**Kick-off: one-pitch offset link for size 50 roller chain**

Ordinary roller chain can only be lengthened two pitches at a time. Machine builders and repair fitters with fixed shaft centres often need an odd number. We want a half link that closes such a loop: one end acts as an inner link, the other as an outer link.

**Volume and cost:** 200,000 a year, at a factory cost of 0.60 euro or less, packed.

**Duty**
- Working pull up to 3.5 kN, rising from zero each time round the loop.
- Chain speed up to 0.8 m/s, on sprockets of 17 teeth or more.
- Oiled by brush or drip, -5 to 80 °C, in humid halls. No rust on the outside after six months in store.
- It should wear no faster than the chain, which is renewed at 3% stretch.

**What it must fit (ASME B29.1 no. 50, ISO 606 10A)**
- Pitch 15.875 mm, within 0.05 mm from pin to pin when taut.
- Sprocket: tooth up to 8.9 mm thick, so at least 9.40 mm inside the narrow end. Tooth gap for rollers of 10.16 mm at most.
- Next outer link: 13.89 mm inside at least, pin 5.08 mm.
- Next inner link: 13.84 mm wide at most, bore 5.12 mm at least.
- Room for the round plate ends of those links, with the chain running central: radius 6.6 mm about the joint with the outer link, 7.62 mm about the joint with the inner link.
- Guards leave 14 mm on each side of the link's centre line.

**Fitting:** a fitter opens and closes it on the machine with ordinary hand tools. It must not open by itself.

**Shop:** we are a chain and transmission works with turning, milling, grinding, presses, wire forming, heading, welding, furnaces, plating and assembly lines. Regular suppliers do castings, forgings, sintered and moulded parts, laser cutting, springs and fasteners.

**Design reasoning**

**What the pull and the sprocket ask**

1. **Design load 3.5 kN.** This is the greatest working pull in the brief. Each side plate carries 1.75 kN, from zero to peak, so fatigue governs.
2. **Swing.** On 17 teeth each joint rocks 360/17 = 21.2 degrees. All that sliding must happen on long, hard faces.

**Getting from a narrow end to a wide end**

3. **Cranked plates.** Straight plates fail either way: set 9.53 mm apart they won't take a 13.84 mm inner link, and set wide they won't enter the next outer link. Stepped plates milled from bar would work, but the bar must be 4.25 mm thick and 400,000 plates a year need milling. The cost target rules that out. I bend 2 mm strip.
4. **Thickness 2 mm.** The narrow end is 9.53 mm inside and 13.53 mm over the plates. Strip of 2.2 mm would make it 13.93 mm, too wide for the next outer link.
5. **Crank 2.25 mm.** This makes the wide end 14.03 mm inside, 0.19 mm more than the widest inner link.

**Only 1.6 mm for the ramp**

6. **Coined ramp.** The neighbours' plate ends need radii of 6.6 and 7.62 mm. With the holes 15.815 mm apart, 1.6 mm is left between them on the centre line. A 38 degree ramp with 3 mm bends takes 5.6 mm of length, and its outer face would already be in the way 5.7 mm from the bushing's axis. So an arc is coined into each face of the ramp. That leaves 1.24 mm of metal on the centre line and more toward the edges.
7. **Crease roots.** The offset bends the plate with 1,750 N × 2.25 mm = 3.9 N m. On a full section 13.9 × 2 mm that is about 425 MPa, plus 63 MPa of tension. The thinning and the crease raise it; I estimate 735 MPa locally, still to be tested. The outer crease therefore gets a root of R1.5, the inner one R0.5.
8. **Plate steel.** C45, hardened to about 44 HRC and shot peened. Austenitic stainless would answer the rust target, but quenching does not harden it, and the crease needs that strength.
9. **Outline.** The ends are 14.6 mm wide at the bushing and 12.6 mm at the pin. Net sections are then nearly equal: 14.3 mm² at the bushing, counting the 0.2 mm die notches, and 14.8 mm² at the pin. The pull's mean stress there is about 120 MPa. The hole edges and the bushing's press fit raise it; that peak is still to be worked out.

**A joint that a fitter can open**

10. **Loose headed pin with a split cotter.** A riveted pin needs a press on the machine. A bolt with a locknut about 5 mm high, plus its thread end, stands about 15 mm from the centre line, and the guard allows 14. The pin stands 3 mm out of the plate, and the cotter lies parallel to the plate.
11. **Pin keyed on the cotter side.** If the pin turned in 2 mm plates, it would wear their holes. A flat 1.9 mm from the pin's axis enters a D-shaped hole with 0.06 mm of play. The D can't be in the head plate, since the full round shank must pass through there.
12. **Pin strength.** Diameter 5.06 mm, or 5.07 plated. Shear through the flat is 1,750/18.7 = 94 MPa. If the bushing spreads the load evenly and the plates give no clamping, bending is 1,750 × 4.56 mm / 12.7 mm³ = about 630 MPa. I use case-hardened 16MnCr5.

**The end that runs on the sprocket**

13. **Bushing pressed into both plates.** It gives the next pin a long bearing: 3,500/(5.08 × 13.58) = 51 MPa. It is 7.03 mm across in 6.98 mm holes, and nickel raises the tightness from 0.05 to 0.07 mm. With 0.05 mm after plating, a seat might hold only 3.3 N m against the 3.9 N m with which the crank pries. The hold grows with the tightness, so the weakest seat resists about 3.3 × 0.07/0.05 = 4.6 N m. Pressing closes the bore's ends by about 0.05 mm, so the bore is formed at 5.20 mm.
14. **Wrapped, not turned.** Drilling a bar for the 5.20 mm bore turns 55% of its section into chips. Wrapping strip avoids that and serves the cost target. The price is a seam, which I turn toward the link's middle, away from the pull. A nick in both ends lets the assembly machine find it.
15. **Bushing ends.** They stand 0.125 mm out of the plates and keep the next outer plates off the flat faces of ours.
16. **Roller.** 10.1 mm as formed leaves 0.06 mm for hardening and plating. It has 0.17 mm of play on the bushing and 0.3 mm endwise, before plating.
17. **Pitch.** The hole spacing is 0.06 mm under pitch, because the pull takes up the play. Plated, the pin settles at 15.825 mm and the next pin moves 0.055 mm the other way: 15.88 mm in all.

**Making 200,000 a year**

- **Plates:** blanked, cranked and coined in progressive tooling, with the holes pierced after cranking so that the bend can't distort them. Both plates share one outline and form; only the pin hole differs. Then hardened, peened, round holes honed.
- **Bushing:** edges curled in the die, wrapped shut, case hardened, ground outside.
- **Roller:** cold formed from C45 wire as a cup, pierced, hardened, tumbled. This asks for rounded edges.
- **Pin:** cold headed; flat milled and hole drilled while soft; case hardened and ground.
- **Finish:** 5 micron nickel against rust, on every piece before assembly, then baking against hydrogen. Oil protects the rubbing faces.
- **Bought:** one 1.6 × 10 chain split pin with a long eye, nickel plated.

**Order of assembly**

1. Lay the head plate in a stepped nest, inner face up.
2. Turn the bushing's seam toward the pin hole and press it in until it stands 0.125 mm out.
3. Drop the roller over it.
4. Press on the cotter plate, cranked the other way, with a mandrel through the pin holes.
5. Gauge pitch and widths; spin the roller.
6. Push in the pin from the head side, flat in the D.
7. Insert the cotter, leave its legs straight, oil and pack. The fitter bends the long leg open once the link is in the chain, so the first fitting doesn't use up the cotter.

**Check against the brief**

| Target | Verdict |
|---|---|
| 3.5 kN pull | To be tested: fatigue of crease, plate holes and pin, hold of the press seats (estimated at 4.6 N m for the weakest, against the crank's 3.9) |
| Pitch within 0.05 mm | Met at nominal sizes: 15.88 mm; about 15.86 if pressing closes the bore's ends as I expect. Tolerances on hole spacing and fits must be set to keep it between 15.825 and 15.925 mm |
| Narrow end over the tooth | Met: 9.52 mm plated, 9.40 needed |
| Roller 10.16 mm at most | Not shown yet: 10.11 mm plated, so hardening growth must stay under 0.05 mm; gauge it, and form the roller smaller if it doesn't |
| Into the next outer link | Met: 13.79 mm over the plated bushing, in 13.89 |
| Over the next inner link | Met: 14.02 mm plated |
| Pin in a 5.12 mm bore | Met: 5.07 mm |
| Next pin, 5.08 mm | Not shown: bore about 5.14 mm at its tightest, an estimate to gauge, against 5.12 needed. Yielding may close it further; if it falls below 5.12, the bore must be formed larger |
| Room for plate ends | Met as drawn with the chain central and taut, with hardly any margin: about 6.62 mm for 6.6 and 7.65 for 7.62. The coining tolerance has still to be worked into the reliefs |
| 17 teeth, 0.8 m/s | Swing met: the round plate ends turn their 21.2 degrees within the same room; running to be tested |
| Guard, 14 mm | Met: 12.0 mm at the pin's tip, 11.1 at the head with end play |
| Hand tools | Met at our pin: pliers. The narrow end needs a standard connecting link |
| Stays shut | To be tested |
| Wear, rust | To be tested |
| -5 to 80 °C | Met for the fits: all pieces are steel and expand together |
| 0.60 euro | Not costed; wrapped bushing, headed pin and roller, and shared plate tooling serve it |

**Trade-offs and open points**

- The crank makes this link weaker in fatigue than straight chain. Use only one in a loop, and none in fast or shock-loaded drives.
- I estimate that each press seat resists 4.6 to 7.8 N m of tilt, while the crank pries with up to 3.9 N m at design load. A loose seat relies on the plate leaning on the next inner link. The tight fit squeezes the bushing's bore to about 1,800 MPa. Where the softer core yields, the seat loses part of its hold and the bore closes further. This stays open: the yielding has to be worked out, and before release, tests have to show that the seats hold more than 3.9 N m even at their weakest, with the bore still at least 5.12 mm. Otherwise the bushing's wall or its fit must change.
- Pushed fully sideways, the outer crease leaves only about 6.5 mm for the next plate and the inner crease about 7.3 mm, so full-size plate ends may rub. I accept that, since the brief asks for the room with the chain running central.
- Once its leg has been bent, the cotter is renewed after every opening.

design.py (build123d, millimetres) builds the pieces and their assembly, and ends with product, the parts list, where each made piece names the folder of its shop programs. Its other words: bodies: what moves as one, the first standing still; joins: how the copies of a body hold; joints: a tree, each at 0 in the pose drawn; after: joints that move first; holds_by: the pair that keeps a setting, or hand, or load; lifted: off the floor for this move; flexible: thin and springy; stops: copies that meet at the end of a range; order: each copy with the way it comes from, and how far; show: about six seconds of the product at work; stands: false if it is held, hung or bolted down; mounted: what a wall, door or bench holds; comes_out: pulls right out; bends: pressed aside as the other moves; part_of: the larger machine; carries: the load of its use; yearly: how many are made in a year; spec: the ratings, loads, sizes and flows of such a product.

FILE: design.py
"""One-pitch offset link for ANSI 50 (ISO 606 10A) roller chain, nickel plated."""
import math

from build123d import *


# Faces that meet chain and sprocket, to ASME B29.1 no. 50 (ISO 606 10A); sizes before plating
PITCH = 15.875
INNER_WIDTH = 9.53  # over the sprocket's tooth, 9.40 at least
ROLLER_D = 10.1  # as formed; 10.16 at most when hardened and plated
PIN_D = 5.06  # 5.08 at most when plated
BORE = 5.2  # 5.12 at least once the bushing is plated and pressed in
CHAIN_PIN_D = 5.08
OUTER_LINK = 13.89  # least width inside the next outer link
INNER_LINK = 13.84  # greatest width over the next inner link
OUTER_ROOM = 6.6  # from the bushing's axis, for the end of the next outer plate
INNER_ROOM = 7.62  # from the pin's axis, for the end of the next inner plate
PIN_X = PITCH - (BORE - CHAIN_PIN_D) / 2  # the pull takes up the next pin's play and brings the link to pitch

# Plates: origin on the bushing's axis, in the inner face
PLATE_T = 2
CRANK = 2.25
BUSH_END_R = 7.3
PIN_END_R = 6.3
BUSH_HOLE = 6.98
PIN_HOLE = 5.1  # close slip fit under the head
KEY_HOLE = 5.16  # the D is wider sideways, for the twist between the two pressed plates
KEY_PLAY = 0.06  # across the flat, which keeps the pin from turning
EDGE_R = 0.3
SEAT_EDGE_R = 0.1
HOLE_EDGE_R = 0.2  # clears the root of the pin's head
RAMP_X = 4.7  # where the first bend begins
RAMP_ANGLE = 38
BEND_R = 3  # the bends lie across the strip's grain
RELIEF_R = 16  # arcs coined into the ramp
RELIEF_SLOPE = 65
RELIEF_WALL_R = 0.5
RELIEF_ROOT_R = 1.5  # the outer crease, where the pull bends the plate hardest
RELIEF_ROOT_ANGLE = 35
NOTCH_R = 0.4  # where the die's cuts meet
NOTCH_DEPTH = 0.2
BUSH_NOTCH_ANGLE = 89
PIN_NOTCH_ANGLE = 55

# Bushing and roller: origin in the middle
NARROW_WIDTH = INNER_WIDTH + 2 * PLATE_T
BUSH_D = BUSH_HOLE + 0.05  # press fit meant to withstand the crank's prying, to be tested; ground with the seam shut
BUSH_L = NARROW_WIDTH + 0.25  # the lead-ins stand out of the seats and keep the next plates off the creases
BUSH_LEAD = 0.2
BUSH_LEAD_ANGLE = 25
BORE_EDGE_R = 0.1
SEAM_GAP = 0.05
SEAM_NICK = 0.2  # in both ends; the assembly machine finds the seam by it
SEAM_ANGLE = 0  # turned from the loaded end toward the link's middle
ROLLER_BORE = 7.2
ROLLER_L = INNER_WIDTH - 0.3
ROLLER_EDGE_R = 0.25

# Pin: origin under the head
OUTER_WIDTH = NARROW_WIDTH + 2 * CRANK
PIN_L = OUTER_WIDTH + 3
PIN_TIP_R = 0.35
HEAD_D = 7
HEAD_RIM = 0.7
HEAD_H = 1.5
ROOT_R = 0.2  # at the head and at the flat's shoulder
FLAT_X = 1.9  # from the axis, on the unloaded side
FLAT_Z = OUTER_WIDTH - PLATE_T - 0.3  # the flat's shoulder
COTTER_HOLE = 1.6  # ISO 1234 size 1.6
COTTER_Z = OUTER_WIDTH + 1.1

# Chain cotter: wire and legs as ISO 1234 1.6 x 10, with a larger eye; origin at the eye's foot
COTTER_D = 1.35
COTTER_GAP = 0.02  # half the play between the legs
COTTER_BEND_R = 1.2
SHORT_LEG = 10
LONG_LEG = 12.5
LEG_OPEN = 50
EYE_W = 3.3
EYE_FLARE = 14
EYE_X = 2.1  # the eye's foot, from the pin's axis
LEG_ROOT = 3.6  # where the legs part

MID_Z = HEAD_H + OUTER_WIDTH / 2
PIN_OUT = PIN_L + 1
COTTER_OUT = SHORT_LEG - EYE_X + PIN_END_R + 1
SLOPE = math.radians(RAMP_ANGLE)
RAMP_STRAIGHT = (CRANK - (2 * BEND_R + PLATE_T) * (1 - math.cos(SLOPE))) / math.sin(SLOPE)


def plate_outline(span=PIN_X):
    """Two round ends, span apart, tapering flanks and four notches."""
    flank = math.degrees(math.acos((BUSH_END_R - PIN_END_R) / span))
    with BuildSketch() as outline:
        with BuildLine():
            big = CenterArc((0, 0), BUSH_END_R, flank, 360 - 2 * flank)
            small = CenterArc((span, 0), PIN_END_R, -flank, 2 * flank)
            Line(big @ 0, small @ 1)
            Line(big @ 1, small @ 0)
        make_face()
        for x, r, angle in ((0, BUSH_END_R, BUSH_NOTCH_ANGLE), (span, PIN_END_R, PIN_NOTCH_ANGLE)):
            with Locations((x, 0)), PolarLocations(r + NOTCH_R - NOTCH_DEPTH, 2, -angle, 2 * angle, endpoint=True):
                Circle(NOTCH_R, mode=Mode.SUBTRACT)
            fillet(outline.vertices(Select.LAST), NOTCH_R)
    return outline.sketch


def pin_hole(keyed):
    """Round under the head, a D on the cotter's side; both take the pull at the same length."""
    seat = PIN_X + PIN_HOLE / 2
    with BuildSketch() as hole:
        with Locations((seat, 0)):
            Circle((KEY_HOLE if keyed else PIN_HOLE) / 2, align=(Align.MAX, Align.CENTER))
        if keyed:
            split(bisect_by=Plane.YZ.offset(seat - PIN_D / 2 - FLAT_X - KEY_PLAY))
    return hole.sketch


def cranked_strip():
    """Two flat lands and the ramp between them."""
    with BuildPart() as strip:
        with BuildSketch(Plane.XZ):
            with BuildLine():
                land = Line((-PITCH, PLATE_T / 2), (RAMP_X, PLATE_T / 2))
                foot = JernArc(land @ 1, land % 1, BEND_R + PLATE_T / 2, RAMP_ANGLE)
                ramp = PolarLine(foot @ 1, RAMP_STRAIGHT, RAMP_ANGLE)
                knee = JernArc(ramp @ 1, ramp % 1, BEND_R + PLATE_T / 2, -RAMP_ANGLE)
                PolarLine(knee @ 1, PITCH, 0)
            trace(line_width=PLATE_T)
        extrude(amount=PITCH, both=True)
    return strip.part


def relief(root_r, room, gap):
    """Room in which a plate swings about the origin, gap above the land: an arc with a rounded root and a steep wall."""
    with BuildPart() as disc:
        with BuildSketch(Plane.YZ):
            with BuildLine():
                land = Line((0, 0), (RELIEF_R, 0))
                root = JernArc(land @ 1, land % 1, root_r, RELIEF_ROOT_ANGLE)
                turn = JernArc(root @ 1, root % 1, RELIEF_WALL_R, RELIEF_SLOPE - RELIEF_ROOT_ANGLE)
                wall = PolarLine(turn @ 1, CRANK, RELIEF_SLOPE)
                Polyline(wall @ 1, (0, (wall @ 1).Y), land @ 0)
            make_face()
        revolve()
    return Pos(room - RELIEF_R - math.sqrt(gap * (2 * root_r - gap)), 0) * disc.part


def reliefs():
    """Coined into both faces of the ramp, no further than the standard asks for the next links."""
    outer = relief(RELIEF_ROOT_R, OUTER_ROOM, (OUTER_LINK - NARROW_WIDTH) / 2)
    inner = relief(RELIEF_WALL_R, INNER_ROOM, CRANK - (INNER_LINK - INNER_WIDTH) / 2)
    return [Pos(0, 0, PLATE_T) * outer, Location((PIN_X, 0, CRANK), (0, 180, 0)) * inner]


def plate(outline, hole):
    with BuildPart() as part:
        extrude(outline, amount=PITCH, both=True)
        add(cranked_strip(), mode=Mode.INTERSECT)
        rim = part.faces().filter_by(lambda face: abs(face.normal_at().Z) < 0.01)
        fillet(rim.edges().filter_by(Axis.Z, reverse=True), EDGE_R)
        Hole(BUSH_HOLE / 2)
        fillet(part.edges(Select.LAST).filter_by(GeomType.CIRCLE), SEAT_EDGE_R)
        extrude(hole, amount=PITCH, both=True, mode=Mode.SUBTRACT)
        fillet(part.edges(Select.LAST).filter_by(Axis.Z, reverse=True), HOLE_EDGE_R)
        add(reliefs(), mode=Mode.SUBTRACT)
    return part.part


def make_cotter_plate():
    return plate(plate_outline(), pin_hole(keyed=True))


def make_head_plate():
    return plate(plate_outline(), pin_hole(keyed=False))


def make_bushing():
    """Wrapped from strip round a mandrel until its edges butt."""
    with BuildPart() as bushing:
        with BuildSketch(Plane.XZ.rotated((0, 0, SEAM_GAP / 2))) as wall:
            with Locations((BORE / 2, 0)):
                Rectangle((BUSH_D - BORE) / 2, BUSH_L, align=(Align.MIN, Align.CENTER))
            outside = wall.edges().sort_by(Axis.X)[-1]
            chamfer(outside.vertices(), BUSH_LEAD, angle=BUSH_LEAD_ANGLE, reference=outside)
            fillet(wall.vertices().group_by(Axis.X)[0], BORE_EDGE_R)
        revolve(revolution_arc=360 - SEAM_GAP)
        with BuildSketch(Plane.YZ), GridLocations(0, BUSH_L, 1, 2):
            RegularPolygon(SEAM_NICK, 4)
        extrude(amount=BUSH_D, mode=Mode.SUBTRACT)
    return bushing.part


def make_roller():
    with BuildPart() as roller:
        Cylinder(ROLLER_D / 2, ROLLER_L)
        Hole(ROLLER_BORE / 2)
        fillet(roller.edges().filter_by(GeomType.CIRCLE), ROLLER_EDGE_R)
    return roller.part


def make_pin():
    with BuildPart() as pin:
        with BuildSketch(Plane.XZ):
            with BuildLine():
                side = FilletPolyline((0, PIN_L), (PIN_D / 2, PIN_L), (PIN_D / 2, 0), (HEAD_D / 2, 0), (HEAD_D / 2, -HEAD_RIM),
                                      radius=(PIN_TIP_R, ROOT_R, ROOT_R))
                dome = TangentArc((0, -HEAD_H), side @ 1, tangent=(1, 0))
                Line(dome @ 0, side @ 0)
            make_face()
        revolve()
        with BuildSketch(Plane.XZ), Locations((-FLAT_X, FLAT_Z)):
            RectangleRounded(PIN_D, PIN_L, ROOT_R, align=(Align.MAX, Align.MIN))
        extrude(amount=PIN_D, both=True, mode=Mode.SUBTRACT)
        with Locations(Plane.YZ), Locations((0, COTTER_Z)):
            Hole(COTTER_HOLE / 2)
    return pin.part


def make_cotter():
    """Half-round wire folded to a drop-shaped eye, the long leg opened behind the pin."""
    eye_r = (EYE_W - COTTER_D) / 2
    flare = math.radians(EYE_FLARE)
    with BuildPart() as cotter:
        for side, straight in ((1, LEG_ROOT), (-1, SHORT_LEG)):
            with BuildLine() as path:
                shank = Line((0, side * COTTER_GAP), (-straight, side * COTTER_GAP))
                if side > 0:
                    bend = JernArc(shank @ 1, (-1, 0), COTTER_BEND_R, -LEG_OPEN)
                    PolarLine(bend @ 1, LONG_LEG - straight - bend.length, direction=bend % 1)
                neck = JernArc(shank @ 0, (1, 0), COTTER_BEND_R, side * EYE_FLARE)
                cheek = PolarLine(neck @ 1, (eye_r * math.cos(flare) - abs((neck @ 1).Y)) / math.sin(flare), side * EYE_FLARE)
                JernArc(cheek @ 1, cheek % 1, eye_r, -side * (90 + EYE_FLARE))
            with BuildSketch(Plane.YZ):
                Circle(COTTER_D / 2)
                with Locations((side * (COTTER_GAP - COTTER_D / 2), 0)):
                    Rectangle(COTTER_D, 2 * COTTER_D, mode=Mode.SUBTRACT)
            sweep(path=path.wire())
    return cotter.part


if __name__ == "__main__":
    assembly = Compound(children=[
        Location((0, 0, MID_Z - INNER_WIDTH / 2), (180, 0, 0)) * make_head_plate(),  # Head plate-1
        Location((0, 0, MID_Z + INNER_WIDTH / 2)) * make_cotter_plate(),  # Cotter plate-1
        Location((0, 0, MID_Z), (0, 0, SEAM_ANGLE)) * make_bushing(),  # Bushing-1
        Location((0, 0, MID_Z)) * make_roller(),  # Roller-1
        Location((PIN_X, 0, HEAD_H)) * make_pin(),  # Pin-1
        Location((PIN_X + EYE_X, 0, HEAD_H + COTTER_Z)) * make_cotter(),  # Cotter-1
    ])

product = {
    "name": "Offset link for ANSI 50 roller chain",
    "yearly": 200000,
    "pieces": {
        "Head plate": {"folder": "head_plate", "material": "steel C45", "finish": "nickel"},
        "Cotter plate": {"folder": "cotter_plate", "material": "steel C45", "finish": "nickel"},
        "Bushing": {"folder": "bushing", "material": "case-hardening steel 16MnCr5", "finish": "nickel"},
        "Roller": {"folder": "roller", "material": "steel C45", "finish": "nickel"},
        "Pin": {"folder": "pin", "material": "case-hardening steel 16MnCr5", "finish": "nickel"},
        "Cotter": {"bought": "chain split pin 1.6 x 10 with long eye, nickel-plated steel", "material": "mild steel",
                   "finish": "nickel", "grams": 0.19, "flexible": True},  # soft wire that stays as it is bent
    },
    "bodies": {"link": ["Head plate-1", "Cotter plate-1", "Bushing-1"],
               "roller": ["Roller-1"], "pin": ["Pin-1"], "cotter": ["Cotter-1"]},
    "joins": [["Bushing-1", "Head plate-1", "press"], ["Bushing-1", "Cotter plate-1", "press"]],
    "joints": [
        {"name": "roller", "type": "hinge", "on": "link", "moves": "roller", "at": [0, 0, MID_Z], "axis": [0, 0, 1]},
        {"name": "pin", "type": "slide", "on": "link", "moves": "pin", "at": [PIN_X, 0, MID_Z],
         "axis": [0, 0, -1], "range": [0, PIN_OUT], "comes_out": True, "lifted": True,
         "after": {"cotter": COTTER_OUT}, "holds_by": ["Cotter-1", "Pin-1"]},
        {"name": "cotter", "type": "slide", "on": "pin", "moves": "cotter", "at": [PIN_X, 0, HEAD_H + COTTER_Z],
         "axis": [1, 0, 0], "range": [0, COTTER_OUT], "comes_out": True},
    ],
    "stops": [{"joint": "pin", "at": 0, "between": ["Pin-1", "Head plate-1"]}],
    "bends": [["Cotter-1", "Pin-1"]],  # pliers straighten the leg first, and a new cotter is fitted
    "order": [
        {"put": ["Head plate-1"]},
        {"put": ["Bushing-1"], "from": [0, 0, 1], "travel": 10},
        {"put": ["Roller-1"], "from": [0, 0, 1], "travel": 15},
        {"put": ["Cotter plate-1"], "from": [0, 0, 1], "travel": 10},
        {"put": ["Pin-1"], "from": [0, 0, -1], "travel": PIN_OUT},
        {"put": ["Cotter-1"], "from": [1, 0, 0], "travel": COTTER_OUT},  # goes in straight and is bent afterwards
    ],
    "show": [
        {"move": {"roller": 720}, "seconds": 1.5, "steady": True},
        {"move": {"cotter": COTTER_OUT}, "seconds": 0.7},
        {"move": {"pin": PIN_L - PLATE_T}, "seconds": 1.5},
        {"move": {"pin": 0}, "seconds": 1.5},
        {"move": {"cotter": 0}, "seconds": 0.7},
    ],
    "stands": False,
    "part_of": "roller chain drive",
    "mounted": ["Bushing-1"],  # it swings on the next link's pin, which fills the whole bore
    "carries": [{"on": ["Pin-1"], "newtons": 3500, "way": [1, 0, 0]}],  # greatest working pull
    "spec": {
        "grams": 18,
        # The next bushing spreads the pull along the pin
        "loads": [{"on": "Pin-1", "newtons": 3500, "way": [1, 0, 0], "at": [PIN_X, 0, MID_Z]}],
        "mates": [["Roller-1", "chain 50"], ["Bushing-1", "chain 50 pin"], ["Pin-1", "chain 50 bushing"]],
    },
}
